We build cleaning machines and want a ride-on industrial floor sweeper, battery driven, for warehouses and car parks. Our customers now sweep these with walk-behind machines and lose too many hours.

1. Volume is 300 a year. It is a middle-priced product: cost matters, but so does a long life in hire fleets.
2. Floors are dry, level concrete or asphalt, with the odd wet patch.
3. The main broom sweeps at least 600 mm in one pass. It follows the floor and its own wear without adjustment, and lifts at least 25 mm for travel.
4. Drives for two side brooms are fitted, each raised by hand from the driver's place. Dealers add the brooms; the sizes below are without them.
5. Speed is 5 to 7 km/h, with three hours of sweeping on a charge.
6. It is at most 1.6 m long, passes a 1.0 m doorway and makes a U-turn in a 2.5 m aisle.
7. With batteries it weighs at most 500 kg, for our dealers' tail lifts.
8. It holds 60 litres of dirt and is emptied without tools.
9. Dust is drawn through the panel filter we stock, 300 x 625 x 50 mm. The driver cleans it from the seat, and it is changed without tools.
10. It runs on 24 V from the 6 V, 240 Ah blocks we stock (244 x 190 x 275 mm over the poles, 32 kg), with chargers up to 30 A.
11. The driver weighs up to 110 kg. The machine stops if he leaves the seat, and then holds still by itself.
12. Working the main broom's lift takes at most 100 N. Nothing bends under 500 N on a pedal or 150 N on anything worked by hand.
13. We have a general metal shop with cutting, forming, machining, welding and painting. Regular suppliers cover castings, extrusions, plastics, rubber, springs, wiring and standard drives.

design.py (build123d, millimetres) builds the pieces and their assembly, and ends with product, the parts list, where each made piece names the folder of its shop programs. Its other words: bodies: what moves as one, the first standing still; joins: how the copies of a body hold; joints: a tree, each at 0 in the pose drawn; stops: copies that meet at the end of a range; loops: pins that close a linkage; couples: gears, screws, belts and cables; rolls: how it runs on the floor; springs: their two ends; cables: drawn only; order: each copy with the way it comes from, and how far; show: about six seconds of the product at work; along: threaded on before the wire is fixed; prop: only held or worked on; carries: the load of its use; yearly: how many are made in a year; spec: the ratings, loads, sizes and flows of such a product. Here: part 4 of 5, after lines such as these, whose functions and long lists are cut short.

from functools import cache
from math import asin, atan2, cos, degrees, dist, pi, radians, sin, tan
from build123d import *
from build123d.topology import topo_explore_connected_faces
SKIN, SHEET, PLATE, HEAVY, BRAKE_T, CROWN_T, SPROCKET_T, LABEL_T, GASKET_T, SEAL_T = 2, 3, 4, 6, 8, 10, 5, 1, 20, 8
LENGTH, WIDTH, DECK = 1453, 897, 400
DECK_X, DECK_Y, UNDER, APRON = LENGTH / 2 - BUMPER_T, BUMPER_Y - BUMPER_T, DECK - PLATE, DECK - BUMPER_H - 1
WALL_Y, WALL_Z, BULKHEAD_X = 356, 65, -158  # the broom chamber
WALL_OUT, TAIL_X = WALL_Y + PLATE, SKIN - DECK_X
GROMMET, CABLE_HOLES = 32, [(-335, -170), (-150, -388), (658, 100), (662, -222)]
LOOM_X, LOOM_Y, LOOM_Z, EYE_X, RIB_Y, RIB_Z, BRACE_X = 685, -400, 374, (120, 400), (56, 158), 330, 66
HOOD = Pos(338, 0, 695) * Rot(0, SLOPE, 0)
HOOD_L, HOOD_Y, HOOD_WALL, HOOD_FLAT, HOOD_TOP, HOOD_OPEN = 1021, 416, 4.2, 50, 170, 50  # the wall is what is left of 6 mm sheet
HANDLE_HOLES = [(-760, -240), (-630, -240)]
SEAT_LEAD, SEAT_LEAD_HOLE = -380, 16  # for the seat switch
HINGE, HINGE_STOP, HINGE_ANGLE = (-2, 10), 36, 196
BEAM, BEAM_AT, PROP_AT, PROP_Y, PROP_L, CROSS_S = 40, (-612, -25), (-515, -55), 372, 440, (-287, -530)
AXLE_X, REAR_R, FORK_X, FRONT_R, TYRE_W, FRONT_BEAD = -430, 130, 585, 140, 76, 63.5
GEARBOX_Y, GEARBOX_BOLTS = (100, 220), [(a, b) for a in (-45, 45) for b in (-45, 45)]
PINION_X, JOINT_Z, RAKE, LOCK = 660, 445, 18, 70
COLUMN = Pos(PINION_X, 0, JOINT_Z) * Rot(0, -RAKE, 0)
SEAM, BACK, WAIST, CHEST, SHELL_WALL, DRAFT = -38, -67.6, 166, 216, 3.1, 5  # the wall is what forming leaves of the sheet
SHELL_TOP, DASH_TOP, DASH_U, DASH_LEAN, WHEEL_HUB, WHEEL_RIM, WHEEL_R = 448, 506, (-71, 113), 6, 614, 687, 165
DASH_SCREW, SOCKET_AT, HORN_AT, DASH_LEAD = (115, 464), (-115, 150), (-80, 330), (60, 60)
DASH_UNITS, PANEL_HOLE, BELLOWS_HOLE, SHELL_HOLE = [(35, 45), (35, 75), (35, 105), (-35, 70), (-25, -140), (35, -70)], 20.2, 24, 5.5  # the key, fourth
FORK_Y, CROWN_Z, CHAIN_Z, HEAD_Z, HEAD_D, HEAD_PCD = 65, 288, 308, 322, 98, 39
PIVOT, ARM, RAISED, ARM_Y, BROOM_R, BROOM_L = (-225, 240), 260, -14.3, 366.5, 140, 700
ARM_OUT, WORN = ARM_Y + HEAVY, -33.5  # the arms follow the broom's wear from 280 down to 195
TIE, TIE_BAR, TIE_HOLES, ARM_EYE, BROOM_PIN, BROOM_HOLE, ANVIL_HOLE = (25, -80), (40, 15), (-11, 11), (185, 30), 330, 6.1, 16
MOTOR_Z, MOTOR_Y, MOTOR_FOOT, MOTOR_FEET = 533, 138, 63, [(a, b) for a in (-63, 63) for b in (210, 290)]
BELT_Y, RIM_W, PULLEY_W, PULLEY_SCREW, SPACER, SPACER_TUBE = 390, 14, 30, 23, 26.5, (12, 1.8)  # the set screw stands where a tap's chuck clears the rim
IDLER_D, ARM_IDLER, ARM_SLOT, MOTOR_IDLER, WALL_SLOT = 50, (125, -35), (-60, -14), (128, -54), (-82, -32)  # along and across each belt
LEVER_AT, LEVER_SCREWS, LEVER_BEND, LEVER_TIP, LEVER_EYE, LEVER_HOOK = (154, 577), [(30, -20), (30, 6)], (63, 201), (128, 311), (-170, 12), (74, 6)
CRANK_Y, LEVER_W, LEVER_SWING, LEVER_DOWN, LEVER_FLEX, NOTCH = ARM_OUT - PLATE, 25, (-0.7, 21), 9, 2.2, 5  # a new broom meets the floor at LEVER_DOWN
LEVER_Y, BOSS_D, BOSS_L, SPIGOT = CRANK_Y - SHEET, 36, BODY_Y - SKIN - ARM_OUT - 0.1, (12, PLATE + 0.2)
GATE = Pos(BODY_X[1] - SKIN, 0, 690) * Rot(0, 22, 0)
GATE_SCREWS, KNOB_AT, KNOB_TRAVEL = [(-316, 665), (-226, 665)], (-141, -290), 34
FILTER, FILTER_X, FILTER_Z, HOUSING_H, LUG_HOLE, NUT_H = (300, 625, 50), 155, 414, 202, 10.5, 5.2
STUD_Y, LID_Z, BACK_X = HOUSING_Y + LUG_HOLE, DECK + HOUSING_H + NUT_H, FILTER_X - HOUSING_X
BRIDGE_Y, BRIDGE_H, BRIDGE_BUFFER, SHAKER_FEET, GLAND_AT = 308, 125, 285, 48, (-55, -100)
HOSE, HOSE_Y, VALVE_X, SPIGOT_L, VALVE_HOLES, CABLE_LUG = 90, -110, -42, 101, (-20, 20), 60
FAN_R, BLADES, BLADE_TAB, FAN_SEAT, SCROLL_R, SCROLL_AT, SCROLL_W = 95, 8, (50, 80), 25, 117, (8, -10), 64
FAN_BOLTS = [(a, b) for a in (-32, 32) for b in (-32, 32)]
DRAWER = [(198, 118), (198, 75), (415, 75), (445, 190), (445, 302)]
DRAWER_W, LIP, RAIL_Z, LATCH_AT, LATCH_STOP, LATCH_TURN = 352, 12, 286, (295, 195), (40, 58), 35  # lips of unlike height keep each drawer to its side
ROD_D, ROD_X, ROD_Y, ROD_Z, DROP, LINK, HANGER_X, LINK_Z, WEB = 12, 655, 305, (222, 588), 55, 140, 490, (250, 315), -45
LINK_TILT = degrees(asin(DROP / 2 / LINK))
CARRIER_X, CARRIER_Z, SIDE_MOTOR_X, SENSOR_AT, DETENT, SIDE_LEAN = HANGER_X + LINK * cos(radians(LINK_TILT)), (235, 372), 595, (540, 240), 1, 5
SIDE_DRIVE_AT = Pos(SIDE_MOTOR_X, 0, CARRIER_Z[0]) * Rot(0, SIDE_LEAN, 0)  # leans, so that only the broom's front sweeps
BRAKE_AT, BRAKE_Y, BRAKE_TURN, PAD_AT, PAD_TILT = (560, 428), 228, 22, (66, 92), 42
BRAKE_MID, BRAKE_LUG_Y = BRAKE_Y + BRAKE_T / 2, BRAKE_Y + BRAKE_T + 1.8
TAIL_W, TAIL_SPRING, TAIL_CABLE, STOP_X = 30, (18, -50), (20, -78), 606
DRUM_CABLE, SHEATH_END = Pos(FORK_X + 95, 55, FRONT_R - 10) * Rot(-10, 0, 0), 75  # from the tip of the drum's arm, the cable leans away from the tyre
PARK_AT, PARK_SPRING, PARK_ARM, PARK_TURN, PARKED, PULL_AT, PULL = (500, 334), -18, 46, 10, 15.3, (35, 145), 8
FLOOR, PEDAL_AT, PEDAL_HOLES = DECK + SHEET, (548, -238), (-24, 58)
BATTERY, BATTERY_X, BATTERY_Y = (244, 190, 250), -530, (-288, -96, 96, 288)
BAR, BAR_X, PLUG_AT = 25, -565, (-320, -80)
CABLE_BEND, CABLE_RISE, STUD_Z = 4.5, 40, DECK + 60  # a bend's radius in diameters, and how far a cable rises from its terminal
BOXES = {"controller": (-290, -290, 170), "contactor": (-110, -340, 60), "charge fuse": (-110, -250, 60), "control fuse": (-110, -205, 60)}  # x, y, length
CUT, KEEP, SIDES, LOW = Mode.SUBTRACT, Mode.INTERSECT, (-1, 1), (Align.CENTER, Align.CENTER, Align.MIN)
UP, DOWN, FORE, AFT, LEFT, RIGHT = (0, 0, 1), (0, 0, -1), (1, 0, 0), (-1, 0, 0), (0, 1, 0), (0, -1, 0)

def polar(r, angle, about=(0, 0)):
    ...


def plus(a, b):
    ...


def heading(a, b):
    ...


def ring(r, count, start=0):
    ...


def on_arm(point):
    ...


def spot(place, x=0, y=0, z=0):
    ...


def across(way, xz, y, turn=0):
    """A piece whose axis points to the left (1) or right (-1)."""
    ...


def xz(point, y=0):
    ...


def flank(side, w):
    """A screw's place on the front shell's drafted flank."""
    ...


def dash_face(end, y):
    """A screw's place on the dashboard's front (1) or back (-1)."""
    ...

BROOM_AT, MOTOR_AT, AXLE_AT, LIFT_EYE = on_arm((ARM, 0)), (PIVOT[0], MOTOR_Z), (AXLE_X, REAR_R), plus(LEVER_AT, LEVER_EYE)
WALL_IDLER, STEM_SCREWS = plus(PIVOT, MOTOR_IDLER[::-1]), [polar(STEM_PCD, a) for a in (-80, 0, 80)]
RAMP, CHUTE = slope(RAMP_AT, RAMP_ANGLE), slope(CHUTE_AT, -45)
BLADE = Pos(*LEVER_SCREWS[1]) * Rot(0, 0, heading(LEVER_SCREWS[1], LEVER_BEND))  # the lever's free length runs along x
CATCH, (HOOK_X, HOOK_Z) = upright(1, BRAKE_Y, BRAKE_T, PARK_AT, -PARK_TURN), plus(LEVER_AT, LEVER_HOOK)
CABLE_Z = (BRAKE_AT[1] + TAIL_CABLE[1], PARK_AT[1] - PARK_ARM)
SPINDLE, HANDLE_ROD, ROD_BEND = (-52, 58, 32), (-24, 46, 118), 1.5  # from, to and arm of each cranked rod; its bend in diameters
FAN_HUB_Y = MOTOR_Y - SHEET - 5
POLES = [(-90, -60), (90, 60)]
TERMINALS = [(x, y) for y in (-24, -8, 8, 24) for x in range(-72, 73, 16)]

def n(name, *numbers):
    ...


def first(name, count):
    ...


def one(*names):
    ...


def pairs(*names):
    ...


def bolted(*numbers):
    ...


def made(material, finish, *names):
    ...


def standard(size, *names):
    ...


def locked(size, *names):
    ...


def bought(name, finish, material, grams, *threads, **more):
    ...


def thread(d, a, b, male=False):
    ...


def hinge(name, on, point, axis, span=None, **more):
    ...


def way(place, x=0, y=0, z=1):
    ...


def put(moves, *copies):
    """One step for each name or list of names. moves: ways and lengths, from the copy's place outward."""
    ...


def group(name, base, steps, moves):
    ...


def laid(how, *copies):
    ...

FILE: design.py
def cable(d, finish, *points):
    """Straight runs, and bends of CABLE_BEND diameters between them. points: (x, y, z) on the frame, or (x, y, z, body)."""
    runs, route = [Vector(b[:3]) - Vector(a[:3]) for a, b in zip(points, points[1:])], []
    bends = [0, *[CABLE_BEND * d * tan(radians(u.get_angle(v)) / 2) for u, v in zip(runs, runs[1:])], 0]
    for k, run in enumerate(runs):
        for q, shift in [(points[k], bends[k]), (points[k + 1], -bends[k + 1])]:
            route.append([(q[3:] or ["frame"])[0], tuple(Vector(q[:3]) + run.normalized() * shift), tuple(run.normalized())])
    return {"d": d, "finish": finish, "through": route}


def welds(base, *copies):
    return [[c, base, "weld"] for c in copies]


PAINT, DARK, ZINC, SKIN_COLOUR, BLACK, RUBBER = "#e4e4e0 paint", "dark grey paint", "zinc steel", "#e4e4e0 plastic", "black plastic", "black rubber"
S235, S355 = "mild steel S235", "structural steel S355"
NAMES, OUT = {1: "right", 2: "left"}, {1: RIGHT, 2: LEFT}

INWARD, Y_OF, HALF, WALL = {1: LEFT, 2: RIGHT}, {1: -1, 2: 1}, {1: "Long half-shaft-1", 2: "Short half-shaft-1"}, {1: "Side wall-1", 2: "Door wall-1"}
HOOD_UP, HOOD_DOWN, SHAFT_UP, SHAFT_DOWN = way(HOOD), way(HOOD, z=-1), way(COLUMN), way(COLUMN, z=-1)
COLUMN_FORE, COLUMN_AFT = way(COLUMN, 1, 0, 0), way(COLUMN, -1, 0, 0)
UNIT, MOTOR, SIDE_DRIVE = "oval flange bearing unit 004, cast stainless, bore 20", "DC motor 24 V 400 W 2800 rpm, two shaft ends", "gearmotor 24 V 60 W 90 rpm"
TRANSAXLE, JOINT = "gearmotor 24 V 400 W 126 rpm with differential and spring-applied brake", "universal joint DIN 808 16 x 32 x 68"
FRONT_WHEEL, REAR_WHEEL = "wheel 3.00-5 for 250 kg, with drum brake and cable adjuster", "wheel 3.00-4 for 250 kg, bore 20 with keyway"
PEDAL, CONTROL, IDLER = "accelerator pedal 0-5 kOhm with return spring", "push-pull control with friction knob", "idler pulley 50 x 12 on a sealed ball bearing, bore 8"
PULL_UNIT, CONNECTOR = "pull control with knob, holder M12", "two-pole battery connector 24 V 120 A"

pieces = {
    **made(S235, PAINT, "Deck", "Bumper", "Side wall", "Bulkhead", "Rear skirt", "Runner", "Skirt lug", "Cover lug", "Pivot collar", "Gearbox hanger", "Lift hanger", "Rod catch",
           "Brake lug", "Spring lug", "Cable lug", "Motor stool", "Beam", "Hinge lug", "Prop lug", "Column post", "Shell bracket", "Dash plate", "Sleeve", "Drawer face",
           "Battery fence", "Filter frame", "Right panel", "Left panel", "Front panel", "Rear panel", "Front skirt", "Right cover", "Left cover", "Drawer tray", "Drawer rail",
           "Drawer end", "Filter cover", "Filter back", "Valve spigot", "Deck rib", "Cable eye", "Door wall", "Broom door", "Axle brace", "Ramp", "Chute", "Guide", "Sleeve plate",
           "Catch lug", "Cable stop", "Screw lug", "Stand-off"),
    **made(S235, DARK, "Hood rail", "Hood cross", "Hinge tongue", "Fork leg", "Broom arm", "Tie bar", "Lever gate", "Carrier", "Brake pad", "Fan plate", "Fan scroll",
           "Fan cover", "Fan spigot", "Hood outrigger", "Pivot arm", "Idle arm", "Shaker bridge", "Bridge foot", "Battery bar"),
    **made(S235, ZINC, "Prop", "Side strip", "Rear strip", "Drawer strip", "Spacer", "Long spacer", "Short spacer", "Steering head", "Lever boss", "Lever crank", "Lift link",
           "Fan hub", "Fan disc", "Fan blade", "Valve spindle", "Valve disc", "Side link", "Drive boss"),
    **made(S355, DARK, "Fork crown", "Fork stem", "Brake lever"), **made(S355, ZINC, "Fork sprocket", "Drawer handle", "Latch bar", "Parking catch"),
    **made("spring steel", DARK, "Lift lever"),
    **made("alloy steel 42CrMo4", ZINC, "Lift rod"),
    **made("steel C45", "blackened steel", "Steering shaft", "Pinion shaft", "Long half-shaft", "Short half-shaft", "Countershaft", "Broom shaft", "Idle shaft"),
    **made("aluminium 6061-T6", "aluminium", "Motor pulley", "Large pulley", "Small pulley", "Broom pulley", "Side hub"),
    **made("aluminium 5052-H32", "aluminium", "Right floor", "Left floor", "Rating plate"),
    **made("ABS", SKIN_COLOUR, "Hood", "Front shell", "Rear shell", "Dashboard"),
    **made("acetal (POM)", BLACK, "Broom hub"), **made("rubber NR", RUBBER, "Side flap", "Rear flap", "Drawer flap"),
    **made("foam", "dark grey foam", "Filter gasket", "Cover seal"), **made("spring steel", "steel", "Pedal spring", "Catch spring", "Lever spring"),
    **made(S235, DARK, "Prop stop"), **made(S235, PAINT, "Buffer socket", "Hinge beam", "Head plate"),
    # Screws that clamp thin metal and have no lock nut are bought with a polyamide locking patch
    **locked("ISO7380 M4x6", "Cover screw"), **locked("ISO7380 M4x8", "Floor screw", "Box screw"), **locked("ISO7380 M4x10", "Valve screw"),
    **locked("ISO7380 M6x12", "Body screw", "Fan plate screw", "Side motor screw", "Sprocket screw", "Crank screw"), **locked("ISO7380 M8x25", "Head screw"),
    **locked("ISO4017 M6x12", "Fan screw"), **locked("ISO4017 M8x20", "Drive bolt", "End screw", "Tie bolt"),
    # The others that have no lock nut are set with a thread-locking compound that doesn't attack ABS
    **standard("ISO7380 M4x10", "Shell screw", "Back screw", "Flap screw", "Drawer screw"), **standard("ISO7380 M4x12", "Boss screw"), **standard("ISO7380 M4x25", "Plug screw"),
    **standard("ISO7380 M6x16", "Handle screw", "Anchor screw", "Leaf screw"), **standard("ISO7380 M6x20", "Pedal screw", "Shaker screw"), **standard("ISO7380 M8x25", "Unit bolt"),
    **standard("ISO4017 M6x20", "Steering screw", "Foot bolt", "Filter stud"), **standard("ISO4017 M6x80", "Fan bolt", "Bar screw"),
    **standard("ISO4017 M8x25", "Seat bolt"), **standard("ISO4017 M8x40", "Short idler bolt"), **standard("ISO4017 M8x50", "Idler bolt"),
    **standard("ISO4017 M16x170", "Front axle"), **standard("ISO4026 M5x6", "Set screw"), **standard("ISO4026 M5x10", "Pulley screw"),
    **standard("ISO7040 M6", "Pivot nut", "Pedal nut", "Foot nut", "Gate nut", "Fan nut", "Shaker nut", "Horn nut", "Brake nut", "Leaf nut"),
    **standard("ISO7040 M8", "Nut", "Seat nut"), **standard("ISO10511 M12x1", "Lock nut"), **standard("ISO7040 M16", "Axle nut"), **standard("ISO4032 M6", "Stud nut"),
    **standard("ISO4035 M6", "Adjuster nut"), **standard("ISO4035 M12x1", "Control nut", "Switch nut", "Parking nut"), **standard("ISO4035 M20x1.5", "Gauge nut", "Gland nut"),
    **standard("DIN315 M6", "Wing nut"), **standard("DIN137 M12", "Wave washer"), **standard("ISO7089 M8", "Brake washer"),
    **{name: bought(f"sealed ball bearing {size}-2RS", "steel", "steel", grams)
       for name, size, grams in [("Lower cone", 6007, 55), ("Lower race", 6007, 100), ("Upper cone", 6006, 40), ("Upper race", 6006, 76),
                                 ("Broom cone", 6804, 7), ("Broom race", 6804, 11)]},
    "Idler cone": bought(IDLER, "steel", "steel", 3), "Idler roller": bought(IDLER, BLACK, "PA6", 30),
    **{name: bought("shoulder screw 8 x 5, M6 x 11", "blackened steel", "steel", 10, thread(6, (0, 0, -5), (0, 0, -16), True)) for name in ("Shoulder screw", "Lever screw")},
    "Brake screw": bought("shoulder screw 8 x 10, M6 x 11", "blackened steel", "steel", 12, thread(6, (0, 0, -10), (0, 0, -21), True)),
    "Wing screw": bought("wing screw DIN 316 M8 x 12", ZINC, "steel", 22, thread(8, (0, 0, 0), (0, 0, -12), True)),
    "Cable adjuster": bought("cable adjuster M6 x 16 for a 5 mm sheath", ZINC, "steel", 6, thread(6, (0, 0, 0), (0, 0, -16), True)),
    "Lock pin": bought("hardened dowel pin ISO 8734 10 x 30", "steel", "steel", 18),
    **{name: bought(f"spring pin ISO 8752 {size}", "blackened steel", "spring steel", grams)
       for name, size, grams in [("Spring pin", "5 x 24", 3), ("Broom pin", "6 x 70", 11), ("Rod pin", "4 x 30", 2), ("Handle pin", "4 x 24", 2)]},
    "Split pin": bought("split pin ISO 1234 4 x 20", ZINC, "steel", 2, set=True),  # pushed in by hand; its legs are then spread
    "Axle key": bought("key DIN 6885 A 6 x 6 x 30", "steel", "steel", 8),
    "Pulley key": bought("key DIN 6885 A 6 x 6 x 16", "steel", "steel", 4),
    "Small key": bought("key DIN 6885 A 5 x 5 x 20", "steel", "steel", 4),
    "End washer": bought("washer 8.4 x 36 x 4", ZINC, "steel", 30),
    "Shell washer": bought("washer ISO 7093 4.3 x 12 x 1", ZINC, "steel", 1),
    "Handle washer": bought("washer ISO 7093 6.4 x 18 x 1.6", ZINC, "steel", 3),
    **{name: bought("washer 6.4 x 24 x 2", ZINC, "steel", 7) for name in ("Fan washer", "Crank washer")},
    "Link shim": bought("shim ring DIN 988 8 x 14 x 0.5", "steel", "steel", 0.4),
    "Bush": bought("flanged sintered bush 16 x 20 x 18", "bronze", "sintered bronze", 15),
    "Bearing housing": bought(UNIT, "steel", "stainless steel", 130),
    "Bearing insert": bought(UNIT, "steel", "steel", 70, thread(5, (-16, 0, 18), (-10, 0, 18))),
    "Buffer": bought("push-in rubber buffer 24 x 21", RUBBER, "rubber", 12),
    "Seat": bought("vinyl bucket seat with runners and seat switch", "#b9bbbd plastic", "PVC", 7000),
    "Hood handle": bought("bridge handle 130 with brass inserts M6", BLACK, "PA6", 70, *[thread(6, (x, 0, 0), (x, 0, 14)) for s in SIDES for x in [s * dist(*HANDLE_HOLES) / 2]]),
    "Steering wheel": bought("steering wheel 330, bore 16 with keyway", "#55585c plastic", "PP", 900),
    "Bellows": bought("bellows 48 x 108", RUBBER, "rubber", 60),
    "Yoke": bought(JOINT, "steel", "steel", 110), "Joint cross": bought(JOINT, "steel", "steel", 20),
    "Pinion": bought("sprocket 06B 11 teeth, bore 16", "blackened steel", "steel", 85),
    "Chain": bought("roller chain 06B, 3/8 inch pitch, 381 mm long", "blackened steel", "steel", 160),
    "Front tyre": bought(FRONT_WHEEL, "#8a8c8e rubber", "rubber", 2600), "Front rim": bought(FRONT_WHEEL, PAINT, "steel", 1700),
    "Brake plate": bought(FRONT_WHEEL, ZINC, "steel", 900, thread(6, (0, 38, -FORK_Y), (0, 38, -50))), "Brake arm": bought(FRONT_WHEEL, ZINC, "steel", 50),
    "Rear tyre": bought(REAR_WHEEL, "#8a8c8e rubber", "rubber", 2400), "Rear rim": bought(REAR_WHEEL, PAINT, "steel", 1100),
    "Pedal base": bought(PEDAL, BLACK, "PA6", 250), "Treadle": bought(PEDAL, BLACK, "PA6", 90),
    "Gearmotor": bought(TRANSAXLE, DARK, "aluminium", 11700, *[thread(8, (*xy, 0), (*xy, 16)) for xy in GEARBOX_BOLTS]),
    "Output sleeve": bought(TRANSAXLE, "steel", "steel", 220),
    "Sweep motor": bought(MOTOR, DARK, "steel", 7000, *[thread(6, (*xy, 0), (*xy, 14)) for xy in FAN_BOLTS]),
    "Motor shaft": bought(MOTOR, "steel", "steel", 450, thread(6, (0, 0, FAN_HUB_Y - 29 - MOTOR_Y), (0, 0, FAN_HUB_Y - 15 - MOTOR_Y))),
    "Side motor": bought(SIDE_DRIVE, DARK, "steel", 1500, *[thread(6, (*xy, 0), (*xy, 12)) for xy in ring(24, 3)]), "Side shaft": bought(SIDE_DRIVE, "steel", "steel", 50),
    "Broom": bought("polypropylene roller broom 280 x 700, core with driving slots", BLACK, "PP bristle", 3500),
    "Motor belt": bought("V-belt Z37.5, 10 x 972", RUBBER, "rubber", 60), "Broom belt": bought("V-belt Z30.5, 10 x 797", RUBBER, "rubber", 50),
    "Lever grip": bought("flat grip for 25 x 3 bar", RUBBER, "rubber", 25), "Drawer grip": bought("grip 12 x 100", RUBBER, "rubber", 18),
    "T-handle": bought("T-handle 106, bore 12", BLACK, "PA6", 50),
    "Filter": bought("panel filter 300 x 625 x 50, 3.5 m2", "white plastic", "polyester", 1500),
    "Hose": bought("suction hose 90", RUBBER, "rubber", 250), "Hose clip": bought("worm-drive hose clip 90-110", ZINC, "steel", 35, flexible=True),
    "Shaker": bought("vibrator motor 24 V 100 W", DARK, "aluminium", 1600),
    "Control holder": bought(CONTROL, ZINC, "steel", 30, thread(12, (0, 0, 0), (0, 0, -20), True)), "Control knob": bought(CONTROL, BLACK, "steel", 35),
    "Parking holder": bought(PULL_UNIT, ZINC, "steel", 20, thread(12, (0, 0, 0), (0, 0, -20), True)), "Parking knob": bought(PULL_UNIT, BLACK, "steel", 35),
    "Limit switch": bought("inductive limit switch M12, flush, range 4 mm, 24 V, two-wire", "nickel", "brass", 25, thread(12, (0, 0, 0), (0, 0, 45), True)),
    "Battery": bought("lead-acid battery 6 V 240 Ah", "#3a3d40 plastic", "PP", 32000),
    "Controller": bought("motor controller 24 V 90 A with relays and fused outputs", "aluminium", "aluminium", 900),
    "Contactor": bought("contactor 24 V 80 A", BLACK, "PA6", 400),
    "Fuse": bought("fuse 80 A on a battery pole clamp", BLACK, "brass", 120), **{name: bought(CONNECTOR, "grey plastic", "PC", 70) for name in ("Battery socket", "Battery plug")},
    "Charge fuse": bought("fuse 40 A in holder", BLACK, "PA6", 50), "Control fuse": bought("fuse 5 A in holder", BLACK, "PA6", 50),
    "Cable gland": bought("cable gland M20", BLACK, "PA6", 10, thread(20, (0, 0, 0), (0, 0, -13), True)),
    "Rocker switch": bought("round rocker switch 24 V 10 A, on-off", BLACK, "PA6", 8),  # reverse, sweep and shake
    "Horn button": bought("push button 24 V 5 A", BLACK, "PA6", 10),
    **{name: bought(sold_as, BLACK, "PA6", grams, thread(20, (0, 0, 0), (0, 0, -24), True)) for name, sold_as, grams in [
        ("Key switch", "key switch 24 V 5 A with key", 40), ("Charge gauge", "battery charge indicator 24 V", 25),
        ("Charging socket", "charging socket 24 V 40 A with interlock contact", 40)]},
    "Horn": bought("horn 24 V 30 W", DARK, "steel", 180, thread(6, (0, 0, 0), (0, 0, -12), True)),
    "Grommet": bought("grommet 32 x 26", RUBBER, "rubber", 6)}

bodies = {
    "frame": one("Deck"),
    "hood": [*one("Hood", "Seat", "Hood handle", "Hood outrigger", "Prop stop"), *pairs("Hood rail", "Hood cross", "Hinge tongue", "Handle washer", "Handle screw"),
             *first("Seat bolt", 4), *first("Seat nut", 4)],
    "prop": one("Prop"),
    "steering": [*one("Steering shaft", "Steering wheel", "Steering screw"), "Yoke-2", "Spring pin-2", "Small key-3"],
    "cross": one("Joint cross"),
    "pinion": one("Pinion shaft", "Pinion", "Yoke") + n("Spring pin", 1, 3),
    "fork": [*one("Fork crown", "Fork stem", "Fork sprocket", "Lower cone", "Upper cone", "Brake plate", "Front axle", "Axle nut", "Anchor screw"),
             *pairs("Fork leg"), *first("Sprocket screw", 3), "End washer-3", "End screw-3"],
    "front wheel": one("Front tyre", "Front rim"), "brake arm": one("Brake arm"),
    "brake": one("Brake lever", "Brake pad"), "parking": one("Parking catch"), "parking knob": one("Parking knob"), "accelerator": one("Treadle"),
    "motor": one("Motor shaft", "Motor pulley", "Pulley screw", "Fan hub", "Fan disc", "Fan washer", "Fan screw") + pairs("Small key") + first("Fan blade", BLADES),
    "countershaft": one("Countershaft", "Large pulley", "Small pulley") + pairs("Pulley key") + n("Pulley screw", 2, 3) + n("Bearing insert", 3, 4) + n("Set screw", 3, 4),
    "arms": [*one("Tie bar", "Broom arm", "Pivot arm", "Idle arm", "Drive boss", "Broom belt", "Short idler bolt", "Idler cone", "Short spacer", "Lever screw"),
             *pairs("Broom race", "Wing screw"), *first("Tie bolt", 4), *first("Boss screw", 4), "Bearing housing-5", *n("Unit bolt", 9, 10), *n("Nut", 9, 10, 11)],
    "broom": [*one("Broom", "Broom shaft", "Idle shaft", "Broom pulley"), *pairs("Broom hub", "Broom pin", "Broom cone"), "Bearing insert-5", "Set screw-5", "Pulley key-3",
              "Pulley screw-4"],
    "arm idler": ["Idler roller-1"], "wall idler": ["Idler roller-2"],
    "lever": [*one("Lever crank"), *pairs("Leaf screw", "Leaf nut"), *bolted(6)], "leaf": one("Lift lever", "Lever grip"), "link": one("Lift link"),
    "shut-off": one("Control knob"), "valve": one("Valve spindle", "Valve disc") + pairs("Valve screw")}
joints = [
    hinge("hood", "frame", spot(HOOD, HINGE[0], 0, HINGE[1]), LEFT, [0, HOOD_OPEN], holds_by="hand"),  # its weight keeps it shut, the prop open
    hinge("prop", "frame", spot(HOOD, PROP_AT[0], PROP_Y, PROP_AT[1]), RIGHT, [0, 90 - HOOD_OPEN], after={"hood": HOOD_OPEN}, holds_by="hand"),
    hinge("steering", "frame", spot(COLUMN), SHAFT_UP),
    hinge("cross", "steering", spot(COLUMN), LEFT),
    hinge("pinion", "frame", spot(COLUMN), UP),
    hinge("fork", "frame", (FORK_X, 0, HEAD_Z), UP, [-LOCK, LOCK], holds_by="hand"),
    hinge("front wheel", "fork", (FORK_X, 0, FRONT_R), LEFT),
    hinge("brake arm", "fork", (FORK_X + 45, 50, FRONT_R - 10), RIGHT),
    hinge("brake", "frame", xz(BRAKE_AT, BRAKE_Y), LEFT, [0, BRAKE_TURN]),
    hinge("parking", "frame", xz(PARK_AT, BRAKE_Y), RIGHT),
    {"name": "parking knob", "type": "slide", "on": "frame", "moves": "parking knob", "at": spot(COLUMN, *PULL_AT, DASH_TOP), "axis": SHAFT_UP, "range": [0, PULL],
     "after": {"brake": PARKED}, "holds_by": "hand"},
    hinge("accelerator", "frame", (*PEDAL_AT, FLOOR + 18), LEFT, [0, 35], holds_by="hand"),  # the unit's own spring returns it
    hinge("motor", "frame", xz(MOTOR_AT, MOTOR_Y), RIGHT),
    hinge("countershaft", "frame", xz(PIVOT), RIGHT),
    hinge("arms", "frame", xz(PIVOT), LEFT),
    hinge("broom", "arms", xz(BROOM_AT), RIGHT),
    hinge("arm idler", "arms", xz(on_arm(ARM_IDLER), -BELT_Y), LEFT),
    hinge("wall idler", "frame", xz(WALL_IDLER, BELT_Y), LEFT),
    hinge("lever", "frame", xz(LEVER_AT, -CRANK_Y), RIGHT, LEVER_SWING, after={"leaf": LEVER_FLEX}, holds_by=one("Lift lever", "Lever gate")),
    hinge("leaf", "lever", spot(ROOT := across(-1, LEVER_AT, -LEVER_Y) * BLADE * Pos(6, 0)), way(ROOT, 0, 1, 0), [0, LEVER_FLEX], flexes="Lift lever-1"),
    hinge("link", "lever", xz(LIFT_EYE, -ARM_OUT), LEFT),
    {"name": "shut-off", "type": "slide", "on": "frame", "moves": "shut-off", "at": spot(GATE, *KNOB_AT), "axis": way(GATE, z=-1), "range": [0, KNOB_TRAVEL],
     "holds_by": one("Control holder", "Control knob")},
    hinge("valve", "frame", (VALVE_X, HOSE_Y, MOTOR_Z), UP)]
loops = [{"between": ["cross", "pinion"], "at": (PINION_X + 12.5, 0, JOINT_Z), "axis": FORE}, {"between": ["link", "arms"], "at": xz(on_arm(ARM_EYE), -ARM_OUT), "axis": LEFT}]
stops = [{"joint": j, "at": a, "between": pair} for j, a, pair in [
    ("hood", 0, one("Hood rail", "Buffer")), ("hood", HOOD_OPEN, ["Hinge tongue-1", "Shoulder screw-3"]),
    ("prop", 0, one("Prop", "Beam")), ("prop", 90 - HOOD_OPEN, one("Prop", "Hood outrigger")), *[("fork", s * LOCK, one("Fork sprocket", "Lock pin")) for s in SIDES],
    ("parking knob", 0, one("Parking knob", "Parking holder")), ("parking knob", PULL, one("Parking catch", "Brake lever")),
    ("brake", 0, one("Brake lever", "Deck")), ("brake", BRAKE_TURN, one("Brake lever", "Deck")),
    *[("lever", a, one("Lift lever", "Lever gate")) for a in LEVER_SWING]]]
joins = [
    *welds("Deck-1", *one("Bumper", "Bulkhead", "Rear skirt", "Gearbox hanger", "Brake lug", "Catch lug", "Cable stop", "Motor stool", "Battery fence", "Column post", "Sleeve"),
           *one("Side wall", "Door wall", "Right panel", "Left panel", "Front panel", "Rear panel", "Filter frame", "Filter back"),
           *pairs("Axle brace", "Runner", "Skirt lug", "Lift hanger", "Rod catch", "Cable eye"), *first("Deck rib", 4), *first("Spring lug", 3)),
    *welds("Bumper-1", *first("Deck rib", 4)), *welds("Sleeve plate-1", "Sleeve-1", "Bumper-1", *pairs("Deck rib")), *welds("Deck rib-4", "Cable stop-1"),
    *welds("Head plate-1", "Deck-1", *pairs("Deck rib")),
    *welds("Gearbox hanger-1", *pairs("Axle brace")), *welds("Runner-1", *pairs("Guide")), *welds("Runner-2", *n("Guide", 3, 4), *first("Deck rib", 4)),
    *welds("Front panel-1", "Hinge beam-1", *pairs("Hinge lug")), *welds("Hinge beam-1", *pairs("Hinge lug")),
    *welds("Beam-1", "Prop lug-1"), *welds("Battery fence-1", *n("Screw lug", 3, 4)), *welds("Hood outrigger-1", "Hood rail-2", "Prop stop-1"),
    *welds("Column post-1", *one("Shell bracket", "Dash plate"), *first("Stand-off", 4)), *welds("Dash plate-1", "Sleeve-2"),
    *[w for side in one("Right panel", "Left panel") for w in welds(side, *one("Front panel", "Rear panel", "Beam"))],
    *welds("Fork crown-1", "Fork stem-1", *pairs("Fork leg")), *welds("Brake lever-1", "Brake pad-1"), *welds("Fan cover-1", *one("Fan scroll", "Fan spigot")),
    *welds("Fan disc-1", "Fan hub-1", *first("Fan blade", BLADES)), *welds("Filter frame-1", "Filter back-1", *pairs("Screw lug")),
    *welds("Filter back-1", *one("Valve spigot", "Cable lug")), *welds("Shaker bridge-1", *pairs("Bridge foot")), ["Cover seal-1", "Filter cover-1", "glue"],
    *welds("Filter cover-1", *pairs("Buffer socket")), *[[c, "Shaker bridge-1", "snap"] for c in n("Buffer", 3, 4)], ["Fuse-1", "Battery-4", "clamp"],
    ["Rating plate-1", "Front panel-1", "glue"], ["Filter gasket-1", "Deck-1", "glue"], ["Filter-1", "Filter gasket-1", "rests"],
    *[[c, "Deck-1", "rests"] for c in first("Battery", 4)],
    *[[c, "Dashboard-1", "snap"] for c in first("Rocker switch", 3) + one("Horn button", "Bellows")], *[[c, "Beam-1", "snap"] for c in pairs("Buffer")],
    *[[*pair, "snap"] for pair in zip(first("Grommet", 12), 4 * one("Deck") + pairs("Cable eye") + first("Deck rib", 4) + one("Column post", "Dash plate"))],
    *[[f"Bush-{k}", f"Sleeve-{(k + 1) // 2}", "press"] for k in (1, 2, 3, 4)],
    *[[c, "Fork stem-1", "press"] for c in one("Lower cone", "Upper cone")], *[[c, "Steering head-1", "press"] for c in one("Lower race", "Upper race", "Lock pin")],
    *[[c, "Pinion shaft-1", "press"] for c in n("Spring pin", 1, 3)], ["Spring pin-2", "Steering shaft-1", "press"], ["Lever grip-1", "Lift lever-1", "press"],
    *[[c, "Broom shaft-1", "press"] for c in pairs("Broom cone") + one("Broom pin")], *[[c, "Drive boss-1", "press"] for c in pairs("Broom race")],
    ["Broom pin-2", "Idle shaft-1", "press"],
    *[[c, "Hose-1", "clamp"] for c in pairs("Hose clip")], *[["Hose-1", c, "clamp"] for c in one("Fan spigot", "Valve spigot")]]

for k, side in NAMES.items():
    s, y, pins, links = Y_OF[k], Y_OF[k] * ROD_Y, n("Split pin", 2 * k - 1, 2 * k) + n("Rod pin", k) + n("Handle pin", k), n("Side link", 2 * k - 1, 2 * k)
    mine = lambda *names: [f"{name}-{k}" for name in names]
    bodies |= {
        f"{side} wheel": [*mine("Rear tyre", "Rear rim", "Output sleeve", "Bearing insert", "Set screw", "End washer", "End screw"), *n("Axle key", 2 * k - 1, 2 * k), HALF[k]],
        f"{side} drawer": [*mine("Drawer tray", "Drawer rail", "Drawer end", "Drawer face"), *bolted(6 + k)],
        f"{side} latch": mine("Drawer handle", "Drawer grip", "Latch bar") + n("Lock nut", 2 * k - 1, 2 * k) + n("Wave washer", 2 * k - 1, 2 * k),
        f"{side} lift": links[:1], f"{side} upper link": links[1:],
        f"{side} carrier": mine("Carrier", "Side motor") + bolted(7 + 4 * k, 8 + 4 * k) + n("Link shim", 4 * k - 1, 4 * k) + n("Side motor screw", 3 * k - 2, 3 * k - 1, 3 * k),
        f"{side} handle": mine("Lift rod", "T-handle") + pins, f"{side} hub": mine("Side shaft", "Side hub") + n("Set screw", 5 + k)}
    joints += [
        hinge(f"{side} wheel", "frame", xz(AXLE_AT, s * WALL_OUT), LEFT),
        {"name": f"{side} drawer", "type": "slide", "on": "frame", "moves": f"{side} drawer", "at": (320, s * WALL_Y, DRAWER[-1][1]), "axis": OUT[k], "range": [0, 260],
         "after": {f"{side} latch": LATCH_TURN}, "comes_out": True},
        hinge(f"{side} latch", f"{side} drawer", xz(LATCH_AT, s * WALL_Y), RIGHT, [0, LATCH_TURN], holds_by=[f"Wave washer-{2 * k - 1}", f"Drawer face-{k}"]),
        hinge(f"{side} lift", "frame", (HANGER_X, y + WEB, LINK_Z[0]), LEFT, [-0.5, 2 * LINK_TILT], after={f"{side} handle": 90}, holds_by=[pins[2], f"Rod catch-{k}"]),
        hinge(f"{side} upper link", "frame", (HANGER_X, y + WEB, LINK_Z[1]), LEFT),
        hinge(f"{side} carrier", f"{side} lift", (CARRIER_X, y + WEB, LINK_Z[0] + DROP / 2), LEFT),
        hinge(f"{side} handle", f"{side} carrier", (ROD_X, y, CARRIER_Z[1]), UP, after={f"{side} lift": -0.5}, holds_by=[pins[2], f"Rod catch-{k}"]),
        hinge(f"{side} hub", f"{side} carrier", (SIDE_MOTOR_X, y, CARRIER_Z[0]), way(SIDE_DRIVE_AT, z=-s))]
    loops += [{"between": [f"{side} upper link", f"{side} carrier"], "at": (CARRIER_X, y + WEB, LINK_Z[1] + DROP / 2), "axis": LEFT}]
    stops += [{"joint": f"{side} {j}", "at": a, "between": pair} for j, a, pair in [
        ("drawer", 0, mine("Drawer face") + one("Runner")), *[("latch", a, mine("Latch bar") + n("Shoulder screw", 6 + k)) for a in (0, LATCH_TURN)],
        ("lift", 2 * LINK_TILT, [pins[2], "Deck-1"])]]
    joins += [*welds(WALL[k], *one("Bulkhead", "Ramp", "Chute"), *pairs("Axle brace", "Runner"), *mine("Cover lug", "Pivot collar")),
              *welds(f"Hood rail-{k}", *pairs("Hood cross"), *mine("Hinge tongue")),
              *welds(f"Drawer face-{k}", *mine("Drawer tray", "Drawer rail")), *welds(f"Drawer end-{k}", *mine("Drawer tray", "Drawer rail")),
              [*mine("Drawer grip", "Drawer handle"), "press"], *[[c, f"Lift rod-{k}", "press"] for c in pins[2:]]]


def each_side(steps):
    return [step for k in NAMES for step in steps(k, OUT[k], INWARD[k])]


def bearing_unit(k, inside, outside):
    """Bolts from behind the plate, then the unit and its nuts."""
    return put(inside, n("Unit bolt", 2 * k - 1, 2 * k)) + put(outside, [f"Bearing housing-{k}", f"Bearing insert-{k}"], n("Nut", 2 * k - 1, 2 * k))


OVER_GATE = (RIGHT, NOTCH + 1.5, way(GATE, 1, 0, 0), 15, xz(polar(1, heading(LEVER_SCREWS[1], LEVER_BEND))), 45, xz(polar(1, heading(LEVER_BEND, LEVER_TIP))), 160)
UNDER_RAMP = (way(RAMP, z=-1), 20, DOWN, 120)
order = [
    # The chassis is welded up and coated
    {"put": one("Deck")}, *put((DOWN, 400), *WALL.values(), "Bulkhead-1", "Rear skirt-1", pairs("Axle brace"), "Gearbox hanger-1", "Chute-1", "Ramp-1"),
    *group("rear runner", "Runner-1", put((FORE, 30), pairs("Guide")), (FORE, 30, DOWN, 400)), *group("front runner", "Runner-2", put((AFT, 30), n("Guide", 3, 4)), (DOWN, 400)),
    *put((DOWN, 400), pairs("Lift hanger", "Skirt lug", "Cable eye", "Spring lug") + first("Deck rib", 4), one("Head plate", "Sleeve plate", "Cable stop", "Catch lug")),
    *each_side(lambda k, out, _: put((out, 100), [f"Cover lug-{k}", f"Pivot collar-{k}"])),
    *put((UP, 200), "Bumper-1", "Sleeve-1", pairs("Rod catch"), one("Brake lug", "Motor stool", "Battery fence", "Filter frame"), "Spring lug-3", first("Screw lug", 4)),
    *put((AFT, 60), "Filter back-1", one("Valve spigot", "Cable lug")),
    *group("post", "Column post-1", [*put((COLUMN_AFT, 60), ["Shell bracket-1", *first("Stand-off", 4)]), *put((SHAFT_UP, 100), "Dash plate-1", "Sleeve-2")], (UP, 200)),
    *put((UP, 500), "Front panel-1", "Rear panel-1"), *put((AFT, 80), "Hinge beam-1", pairs("Hinge lug")), *put((UP, 500), one("Right panel", "Left panel")),
    *put((HOOD_UP, 200), "Beam-1", "Prop lug-1"),
    *put((FORE, 20), "Rating plate-1"), *put((UP, 600), first("Grommet", 4)), *put((FORE, 20, DOWN, 400), n("Grommet", 5, 6)),
    *each_side(lambda k, out, _: put((out, 20, DOWN, 400), n("Grommet", 6 + k, 8 + k))), *put((COLUMN_FORE, 20), "Grommet-11"), *put((SHAFT_UP, 50), "Grommet-12"),
    *put((UP, 5, RIGHT, 500), "Right floor-1"), *put((UP, 45, LEFT, 500), "Left floor-1"), *put((UP, 30), first("Floor screw", 6)),
    *put((UP, 220, AFT, 250, UP, 600), one("Controller", "Contactor", "Charge fuse", "Control fuse"), first("Box screw", 8)),
    *put((UP, 600), one("Battery socket", "Battery plug"), pairs("Plug screw")),
    # Traction
    *put((DOWN, 300), one("Gearmotor") + pairs("Output sleeve")), *put((LEFT, 30, DOWN, 300), first("Drive bolt", 4)),
    *each_side(lambda k, out, inward: [
        *group(f"half-shaft {k}", HALF[k], put((FORE, 20), f"Axle key-{2 * k - 1}"), (out, 700)),
        *bearing_unit(k, (inward, 40, DOWN, 200), (out, 120)), *put((DOWN, 15), f"Set screw-{k}"), *put((FORE, 20), f"Axle key-{2 * k}")]),
    # Arms and drive of the main broom
    *each_side(lambda k, out, inward: bearing_unit(k + 2, (out, 100), (inward, 40, DOWN, 320))),
    *put((RIGHT, 900), "Tie bar-1"), *put((FORE, 30, DOWN, 120), "Rear flap-1", "Rear strip-1", n("Flap screw", 9, 10, 11, 12)),
    *put(UNDER_RAMP, pairs("Drawer flap"), pairs("Drawer strip"), first("Drawer screw", 6)),
    *group("wall idler", "Spacer-1", put((LEFT, 20), ["Idler cone-2", "Idler roller-2"]), (DOWN, 25, AFT, 60, DOWN, 60, LEFT, 200)),
    *put((RIGHT, 60, DOWN, 400), "Idler bolt-1"), *put((LEFT, 14, DOWN, 400), "Nut-12"),
    *group("right arm", "Broom arm-1", [
        *group("drive", "Drive boss-1", [*group("stub", "Broom shaft-1", put((RIGHT, 70), one("Broom cone", "Broom race")), (LEFT, 70)),
                                         *put((RIGHT, 50), ["Broom cone-2", "Broom race-2"])], (RIGHT, 90)),
        *put((RIGHT, 30), first("Boss screw", 4)), *put((LEFT, 60), "Short idler bolt-1"), *put((RIGHT, 50), "Short spacer-1", one("Idler cone", "Idler roller"), "Nut-11")], (RIGHT, 150)),
    *put((LEFT, 60, DOWN, 300), "Broom hub-1"), *put((AFT, 80, DOWN, 300), "Broom pin-1"), *put((LEFT, 150), "Pivot arm-1", n("Tie bolt", 3, 4)),
    *put((RIGHT, 100), pairs("Tie bolt"), "Side flap-1", pairs("Side strip"), first("Flap screw", 4)),
    *put((DOWN, 350), "Large pulley-1"), *group("countershaft", "Countershaft-1", put((FORE, 20), "Pulley key-1"), (LEFT, 900)),
    *put((AFT, 60, DOWN, 300), n("Set screw", 3, 4)),
    *put((FORE, 20), n("Pulley key", 2, 3)), *put((RIGHT, 60), one("Small pulley", "Broom pulley")), *put((AFT, 20), n("Pulley screw", 2, 3, 4)),
    # A drawer goes in with its latch ready fitted and turned
    *each_side(lambda k, out, inward: [
        *group(f"drawer {k}", f"Drawer tray-{k}", [
            *put((out, 30), f"Drawer face-{k}"), *put((inward, 30), f"Drawer end-{k}"), *put((AFT, 30), f"Drawer rail-{k}"),
            *group(f"handle {k}", f"Drawer handle-{k}", [*put((inward, 40), f"Lock nut-{2 * k - 1}", f"Wave washer-{2 * k - 1}"), *put((FORE, 110), f"Drawer grip-{k}")], (out, 40))],
               (out, 450)),
        *put((inward, 80, AFT, 55, UP, 122, AFT, 44, UP, 600), f"Wave washer-{2 * k}", f"Latch bar-{k}"),
        *put((inward, 80, AFT, 75, UP, 700), f"Lock nut-{2 * k}", f"Shoulder screw-{6 + k}"), *put((out, 30), f"Pivot nut-{6 + k}")]),
    # Motor, fan, valve and lift lever
    *group("blower", one("Sweep motor", "Motor shaft"), [
        *put((RIGHT, 80), "Fan plate-1", first("Fan plate screw", 4)), *put((FORE, 20), pairs("Small key")), *put((LEFT, 40), "Motor pulley-1"), *put((AFT, 30), "Pulley screw-1"),
        *group("fan", "Fan hub-1", put((RIGHT, 60), "Fan disc-1", first("Fan blade", BLADES)), (RIGHT, 60)), *put((RIGHT, 80), "Fan washer-1", "Fan screw-1", first("Long spacer", 3)),
        *group("fan case", "Fan cover-1", [*put((LEFT, 30), "Fan scroll-1"), *put((RIGHT, 30), "Fan spigot-1")], (RIGHT, 100)),
        *put((RIGHT, 90), first("Fan bolt", 3)), *put((LEFT, 20), first("Fan nut", 3))], (UP, 30, FORE, 96, UP, 600)),
    *put((UP, 150, FORE, 70, UP, 500), first("Foot bolt", 4)),
    *[step for k, y in [(1, 125), (2, 45)] for step in put((DOWN, 20, LEFT, y, UP, 220, FORE, 70, UP, 400), n("Foot nut", k, k + 2))],
    *laid("wound", "Motor belt-1", "Broom belt-1"),  # rolled onto their pulleys with the idlers slack
    *put((UP, 600), "Valve spindle-1"), *put((AFT, 110, UP, 600), "Valve disc-1"), *put((RIGHT, 12, FORE, 100, UP, 600), pairs("Valve screw")),
    *group("valve adjuster", "Cable adjuster-3", put((LEFT, 30), "Adjuster nut-3"), (RIGHT, 30, UP, 600)),
    *put(((-1, -1, 0), 70, UP, 130, FORE, 230, UP, 400), "Hose-1"), *laid("opened", *pairs("Hose clip")),
    *group("lever", "Lever crank-1", [
        *put((RIGHT, 20), "Lift link-1", "Shoulder screw-6", "Lever boss-1"), *put((LEFT, 20), "Pivot nut-6", "Crank washer-1", "Crank screw-1", "Lift lever-1"),
        *put((RIGHT, 30), pairs("Leaf screw")), *put((LEFT, 20), pairs("Leaf nut")), *put(OVER_GATE, "Lever gate-1"), *put((way(GATE), 60), one("Control holder", "Control knob")),
        *put((way(GATE, z=-1), 40), "Control nut-1"), *put((OVER_GATE[-2], 130), "Lever grip-1")], (UP, 700)),
    *put((RIGHT, 80), "Body screw-1", "Lever screw-1"), *put((FORE, 30), n("Body screw", 2, 3)), *put((AFT, 22, DOWN, 30, AFT, 220, UP, 400), pairs("Gate nut")),
    *laid("opened", "Lever spring-1"),  # springs are stretched and hooked in
    # Steering and pedals
    *put((DOWN, 400), "Bush-1"), *put((UP, 30), "Bush-2"), *put((SHAFT_DOWN, 30), "Bush-3"), *put((SHAFT_UP, 30), "Bush-4"), *put((FORE, 60), one("Joint cross") + pairs("Yoke")),
    *group("pinion", "Pinion shaft-1", [*put((DOWN, 50), "Pinion-1"), *put((FORE, 30), "Spring pin-3")], (DOWN, 430)), *put((FORE, 40), "Spring pin-1"),
    *group("fork", "Fork crown-1", [
        *put((UP, 30), "Fork stem-1"), *put((DOWN, 30), pairs("Fork leg")), *put((UP, 100), "Fork sprocket-1", first("Sprocket screw", 3)),
        *group("head", "Steering head-1", [*put((UP, 80), one("Upper cone", "Upper race")), *put((DOWN, 80), one("Lower cone", "Lower race"), "Lock pin-1")], (UP, 100)),
        *put((UP, 50), "End washer-3", "End screw-3"), *put((DOWN, 200), one("Front tyre", "Front rim", "Brake plate", "Brake arm")),
        *put((RIGHT, 180), "Front axle-1"), *put((LEFT, 40), one("Axle nut", "Anchor screw"))], (DOWN, 400)),
    *put((UP, 28, RIGHT, 600), first("Head screw", 4)), *laid("wound", "Chain-1"),  # closed by its joining link
    *put((SHAFT_UP, 700), "Steering shaft-1"), *put((LEFT, 40), "Spring pin-2"), *put((COLUMN_FORE, 20), "Horn-1"), *put((COLUMN_AFT, 20, RIGHT, 600), "Horn nut-1"),
    *group("brake", "Brake lever-1", put((xz(polar(1, 90 + PAD_TILT)), 30), "Brake pad-1"), (xz(polar(1, 90 + BRAKE_TURN / 2)), 130)),
    *put((UP, 60), "Brake washer-1"), *put((RIGHT, 30), "Brake screw-1"), *put((LEFT, 30), "Brake nut-1"),

    # Side broom lifts
    *each_side(lambda k, out, inward: [
        *group(f"carrier {k}", f"Carrier-{k}", [
            *put((RIGHT, 20), n("Side link", 2 * k - 1, 2 * k), n("Link shim", 4 * k - 1, 4 * k), n("Shoulder screw", 7 + 4 * k, 8 + 4 * k)),
            *put((LEFT, 100), n("Pivot nut", 7 + 4 * k, 8 + 4 * k)),
            *put((way(SIDE_DRIVE_AT), 150), [f"Side motor-{k}", f"Side shaft-{k}"]),
            *put((way(SIDE_DRIVE_AT, z=-1), 50), n("Side motor screw", 3 * k - 2, 3 * k - 1, 3 * k), f"Side hub-{k}"),
            *put((way(SIDE_DRIVE_AT, -1, 0, 0), 20), f"Set screw-{5 + k}")], (DOWN, 250)),
        *put((RIGHT, 20), n("Link shim", 4 * k - 3, 4 * k - 2), n("Shoulder screw", 5 + 4 * k, 6 + 4 * k)),
        *put((LEFT, 45), n("Pivot nut", 5 + 4 * k, 6 + 4 * k), f"Limit switch-{k}", f"Switch nut-{k}"),
        *group(f"rod {k}", f"Lift rod-{k}", [*put((UP, 40), f"T-handle-{k}"), *put((FORE, 37), [f"Rod pin-{k}", f"Handle pin-{k}"])], (UP, 400)),
        *put((FORE, 37, DOWN, 400), n("Split pin", 2 * k - 1, 2 * k))]),
    # Parking catch
    *put((RIGHT, 30, DOWN, 400), "Brake washer-2", "Parking catch-1", "Brake screw-2"), *laid("opened", "Pedal spring-1", "Catch spring-1"),
    *[step for k in (1, 2) for step in group(f"adjuster {k}", f"Cable adjuster-{k}", put((AFT, 30), f"Adjuster nut-{k}"), (FORE, 25, RIGHT, 25, DOWN, 400))],
    # Broom and filter go in as they are changed: the broom through its door, the filter from under the gate
    *put((LEFT, 850), "Broom-1"),
    *group("door", "Idle arm-1", [
        *bearing_unit(5, (RIGHT, 40), (LEFT, 40)),
        *group("left flap", "Broom door-1", put((LEFT, 30), "Side flap-2", n("Side strip", 3, 4), n("Flap screw", 5, 6, 7, 8)), (RIGHT, 80)),
        *group("idle stub", "Idle shaft-1", [*put((RIGHT, 60), "Broom hub-2"), *put((AFT, 80), "Broom pin-2")], (RIGHT, 60)),
        *put((xz(polar(1, RAISED - WORN - 90)), 20), "Set screw-5")], (LEFT, 200)),
    *put((LEFT, 30, DOWN, 30, LEFT, 100), first("Wing screw", 4)), *put((DOWN, 25, AFT, 200, UP, 600), pairs("Filter stud")), *put((UP, 25, AFT, 200, UP, 600), pairs("Stud nut")),
    *put((UP, 206, AFT, 95, UP, 42, AFT, 75, UP, 400), "Filter gasket-1"), *put((UP, 192, AFT, 95, UP, 42, AFT, 75, UP, 400), "Filter-1"),
    *group("shaker", "Shaker bridge-1", [
        *each_side(lambda k, out, _: put((out, 20), f"Bridge foot-{k}")), *put((UP, 70), n("Buffer", 3, 4) + pairs("Shaker screw")), *put((DOWN, 30), "Shaker-1", pairs("Shaker nut"))],
           (UP, 140, AFT, 170, UP, 400)),
    *group("lid", "Filter cover-1", [*put((DOWN, 30), pairs("Buffer socket")), *put((UP, 30), "Cable gland-1"), *put((DOWN, 30), "Gland nut-1", "Cover seal-1")],
           (UP, 12, AFT, 85, UP, 37, AFT, 85, UP, 400)),
    *put((UP, 20, AFT, 200, UP, 400), pairs("Wing nut")),
    # Batteries, covers, wheels, column and hood
    *put((UP, 500), first("Battery", 4), n("Long spacer", 4, 5), one("Battery bar", "Fuse"), pairs("Bar screw")),
    *put((RIGHT, 20, way(HOOD, 1, 0, 0), 40, UP, 400), "Prop-1", "Shoulder screw-5"),
    *put((LEFT, 20, way(HOOD, 1, 0, 0), 40, UP, 400), "Pivot nut-5"), *put((HOOD_UP, 30), pairs("Buffer")), *put((FORE, 300), "Front skirt-1"),
    *each_side(lambda k, out, inward: [
        *put((out, 150), ("Right", "Left")[k - 1] + " cover-1", n("Cover screw", k, k + 2), [f"Rear tyre-{k}", f"Rear rim-{k}"], f"End washer-{k}", f"End screw-{k}"),
        *put((FORE, 20), f"Cover screw-{k + 4}")]),
    *group("rear shell", "Rear shell-1", [*put((COLUMN_AFT, 40), "Charging socket-1"), *put((COLUMN_FORE, 50), "Gauge nut-3")], (AFT, 60, UP, 20, RIGHT, 700)),
    *put((COLUMN_AFT, 50, RIGHT, 600), n("Shell washer", 13, 14, 15, 16), first("Back screw", 4)), *put((COLUMN_FORE, 200), "Front shell-1"),
    *[step for j, s in enumerate(SIDES) for step in put((way(COLUMN * flank(s, 0)), 20), *[n(name, *range(4 * j + 1, 4 * j + 5)) for name in ("Shell washer", "Shell screw")])],
    *put((UP, 50), one("Pedal base", "Treadle")), *put((UP, 25), pairs("Pedal screw")), *put((DOWN, 400), pairs("Pedal nut")),
    *group("dashboard", "Dashboard-1", [*put((SHAFT_UP, 50), first("Rocker switch", 3) + one("Key switch", "Horn button", "Charge gauge")),
                                        *put((SHAFT_UP, 50), one("Parking holder", "Parking knob")), *put((SHAFT_DOWN, 70), pairs("Gauge nut") + one("Parking nut"))], (SHAFT_UP, 200)),
    *put((SHAFT_UP, 200), "Bellows-1"),
    *[step for j, e in enumerate(SIDES) for step in put((way(COLUMN * dash_face(e, 0)), 20), *[n(name, 9 + 2 * j, 10 + 2 * j) for name in ("Shell washer", "Shell screw")])],
    *group("hood frame", "Hood rail-1", [*put((LEFT, 30), pairs("Hood cross"), "Hood rail-2"), *put((RIGHT, 30), "Hinge tongue-1"), *put((LEFT, 30), "Hinge tongue-2"),
                                         *put((LEFT, 30), "Hood outrigger-1", "Prop stop-1"), *put((HOOD_DOWN, 70), first("Seat bolt", 4))], (UP, 200)),
    *each_side(lambda k, out, inward: put((inward, 50, UP, 200), n("Shoulder screw", k, k + 2)) + put((out, 8, UP, 200), n("Pivot nut", k, k + 2))),
    *group("skin", "Hood-1", [*put((HOOD_UP, 30), "Hood handle-1"), *put((HOOD_DOWN, 200), pairs("Handle washer"), pairs("Handle screw"))], (HOOD_UP, 200)),
    *put((HOOD_UP, 200), "Seat-1"), *put((HOOD_UP, 15, way(HOOD, -1, 0, 0), 25, UP, 500), pairs("Seat nut")), *put((HOOD_UP, 15, FORE, 150), n("Seat nut", 3, 4)),
    *put((COLUMN_FORE, 20), "Small key-3"), *put((SHAFT_UP, 80), "Steering wheel-1", "Steering screw-1")]


# Wiring. Plus runs from the fuse on its pole through the battery connector, which is pulled to cut all power, to the contactor and two small fuses.
# One feeds the charging socket. The other feeds the contactor's coil through key, charging interlock and seat switch in series, so none of them needs the controller to stop it.
def pole(k, plus_pole):
    return BATTERY_X + POLES[plus_pole][0], BATTERY_Y[k] + POLES[plus_pole][1], DECK + BATTERY[2] + 25


def stud(box, x, y):
    return BOXES[box][0] + x, BOXES[box][1] + y, STUD_Z


def over(point):
    return point[0], point[1], point[2] + CABLE_RISE


def through(k, top=STUD_Z + CABLE_RISE):
    return [(*CABLE_HOLES[k], top), (*CABLE_HOLES[k], UNDER - 12)]


def link(a, b, finish, *between, d=8):
    return cable(d, finish, a, over(a), *between, over(b), b)


def leads(route, end, *body, d=3, apart=5, starts=()):
    """A red and a black lead to one part, from the next free terminals of the controller where no other starts are given."""
    starts = [*starts, *[next(free) for _ in range(2 - len(starts))]]
    return [cable(d, finish, a, over(a), *route, (*spot(end, 0, s * apart), *body)) for a, s, finish in zip(starts, SIDES, (RED, RUBBER))]


def bowden(sheathed, *through):  # a wire from lever to lever, whose sheath ends in the adjuster; the forks that pin its ends are left out
    return [{"d": 2, "finish": "steel", "through": through}, {"d": 5, "finish": RUBBER, "through": through[sheathed]}]


def to_plug(a, end, side, finish):
    """Up from a terminal, across, and down in a wide bend into one contact of the battery connector."""
    x, y, z = PLUG_AT[0] + side * 12, PLUG_AT[1] + end * 54, DECK + 10.5
    return cable(8, finish, a, over(a), (x, y + end * 60, over(a)[2]), (x, y + end * 60, z), (x, y, z))


RED, FUSED, COIL, free = "red rubber", stud("contactor", 18, -12), stud("contactor", 18, 12), (stud("controller", *xy) for xy in TERMINALS)
B_PLUS, B_MINUS, KEYED, UNPLUGGED = [next(free) for _ in range(4)]
POLE_FUSE, TO_AXLE = (pole(3, 1)[0] + 29, pole(3, 1)[1], pole(3, 1)[2] + 21), through(0) + [(-335, -100, 310), (-480, 100, 300)]
FORWARD = through(1) + [(-80, LOOM_Y, LOOM_Z), (575, LOOM_Y, LOOM_Z)]
TO_PEDAL = FORWARD + [(575, -220, 384)]
ACROSS = TO_PEDAL + [(LOOM_X, -195, LOOM_Z)]
UP_COLUMN, TO_LEFT = ACROSS + [(LOOM_X, 100, LOOM_Z), (*CABLE_HOLES[2], DECK + 2)], ACROSS + [(LOOM_X, 195, LOOM_Z), (700, 260, 384), (620, 265, 384)]
TO_DASH = UP_COLUMN + [spot(COLUMN, -10, 90, 60), spot(COLUMN, 20, 70, 380), spot(COLUMN, *DASH_LEAD, 435), spot(COLUMN, *DASH_LEAD, 465)]
TO_SOCKET, GLAND = UP_COLUMN + [spot(COLUMN, 18, 60, 80), spot(COLUMN, 18, *SOCKET_AT)], plus((FILTER_X, 0), GLAND_AT)
cables = [
    *[link(pole(k, 1), pole(k + 1, 0), RUBBER) for k in range(3)],
    to_plug(POLE_FUSE, 1, 1, RED), to_plug(pole(0, 0), 1, -1, RUBBER), to_plug(FUSED, -1, 1, RED), to_plug(B_MINUS, -1, -1, RUBBER),
    link(stud("contactor", -18, -12), B_PLUS, RED), *[link(FUSED, stud(box, 18, 0), RED, d=6) for box in ("charge fuse", "control fuse")],
    link(stud("contactor", -18, 12), B_MINUS, RUBBER, d=3),  # contactor coil
    *leads(TO_AXLE + [(-560, 160, 260)], Pos(-560, 160, REAR_R + 80), d=5),  # traction motor
    *leads(TO_AXLE + [(-660, 160, 260)], Pos(-660, 160, REAR_R + 80)),  # its brake, which holds whenever the machine stands
    *leads([(-372, -200, 500), (-372, 180, 630), (PIVOT[0], 250, 630)], Pos(PIVOT[0], 250, MOTOR_Z + 56), d=5),  # sweep motor
    *leads([(-60, -220, 680), (*GLAND, 680), (*GLAND, 560), (60, -50, 530), (60, 0, 511)], Pos(FILTER_X - 65, 0, FILTER_Z + FILTER[2] + BRIDGE_H - BEAM - 38)),  # shaker
    *[lead for s, side, route in zip(SIDES, NAMES.values(), (FORWARD, TO_LEFT)) for y in [s * ROD_Y] for lead in [  # side motors and their limit switches
        *leads(route + [(SIDE_MOTOR_X + 10, y, 384)], Pos(0, y) * SIDE_DRIVE_AT * Pos(0, 0, 122), f"{side} carrier"),
        *leads(route + [(570, y + 25, 384), (SENSOR_AT[0], y + 30, 384), xz(SENSOR_AT, y + 30)], Pos(xz(SENSOR_AT, y - 4)) * Rot(0, 0, 90), apart=3)]],
    *leads(TO_PEDAL + through(3, DECK + 25)[::-1], Pos(PEDAL_AT[0] + 48, PEDAL_AT[1], FLOOR + 20)),  # accelerator
    *leads([(-50, -335, 500), (-30, -335, 430), (250, -350, 430), (250, -350, 675), (250, -165, 675), (310, -140, 675),
            *[(*spot(HOOD, *p), "hood") for p in [(-60, -140, 30), (-270, -100, 8), (SEAT_LEAD, 0, 0)]]],
           HOOD * Pos(SEAT_LEAD, 0, HOOD_FLAT + 6), "hood", starts=[UNPLUGGED, COIL]),  # seat switch
    *leads(UP_COLUMN + [spot(COLUMN, -10, 60, 100)], COLUMN * Pos(SEAM + 18, HORN_AT[0], HORN_AT[1] - 35)),  # horn
    *leads(TO_SOCKET, COLUMN * Pos(BACK + 30, *SOCKET_AT), d=6, starts=[stud("charge fuse", -18, 0), B_MINUS]),  # charging socket
    *leads(TO_SOCKET, COLUMN * Pos(BACK + 24, *SOCKET_AT) * Rot(90, 0, 0), apart=6, starts=[KEYED, UNPLUGGED]),  # its interlock
    *leads(TO_DASH, COLUMN * Pos(*DASH_UNITS[3], DASH_TOP - 30), starts=[stud("control fuse", -18, 0), KEYED]),  # key switch
    *[lead for k in (0, 1, 2, 4, 5) for lead in leads(TO_DASH, COLUMN * Pos(*DASH_UNITS[k], DASH_TOP - 30))],  # rockers, horn button and gauge
    # The brake's sheath is cut 385 long: it lies in a bow under the ribs, which the fork draws out at full right lock
    *bowden(slice(1, -1), ["brake", xz(polar(11, 0, plus(BRAKE_AT, TAIL_CABLE)), BRAKE_MID), FORE], ["frame", (STOP_X + 20, BRAKE_MID, CABLE_Z[0]), FORE],
           ["frame", (706, 183, 306), (0, -1, -0.3)], ["frame", (701, 72, 329), (-0.3, -1, -0.3)], ["fork", (676, 40, 287), (-0.3, 0, -1)],
           ["fork", spot(DRUM_CABLE, z=SHEATH_END), way(DRUM_CABLE, z=-1)], ["brake arm", spot(DRUM_CABLE), way(DRUM_CABLE, z=-1)]),
    *bowden(slice(1, None), ["parking", spot(CATCH, 8, -PARK_ARM, BRAKE_T / 2), FORE], ["frame", (STOP_X + 20, BRAKE_MID, CABLE_Z[1]), FORE], ["frame", (684, 175, 290), (0, -1, 0.2)],
           ["frame", (*CABLE_HOLES[2], DECK), UP], ["frame", spot(COLUMN, 5, 120, 300), SHAFT_UP], ["parking knob", spot(COLUMN, *PULL_AT, DASH_TOP - 24 - PULL), SHAFT_UP]),
    *bowden(slice(-1), ["shut-off", spot(GATE, *KNOB_AT, -24), way(GATE, z=-1)], ["frame", (60, -350, 650), AFT], ["frame", (BACK_X - CABLE_LUG, HOSE_Y - 100, MOTOR_Z + SPINDLE[1]), LEFT],
           ["valve", (*polar(SPINDLE[2] - 8, 235, (VALVE_X, HOSE_Y)), MOTOR_Z + SPINDLE[1]), LEFT])]
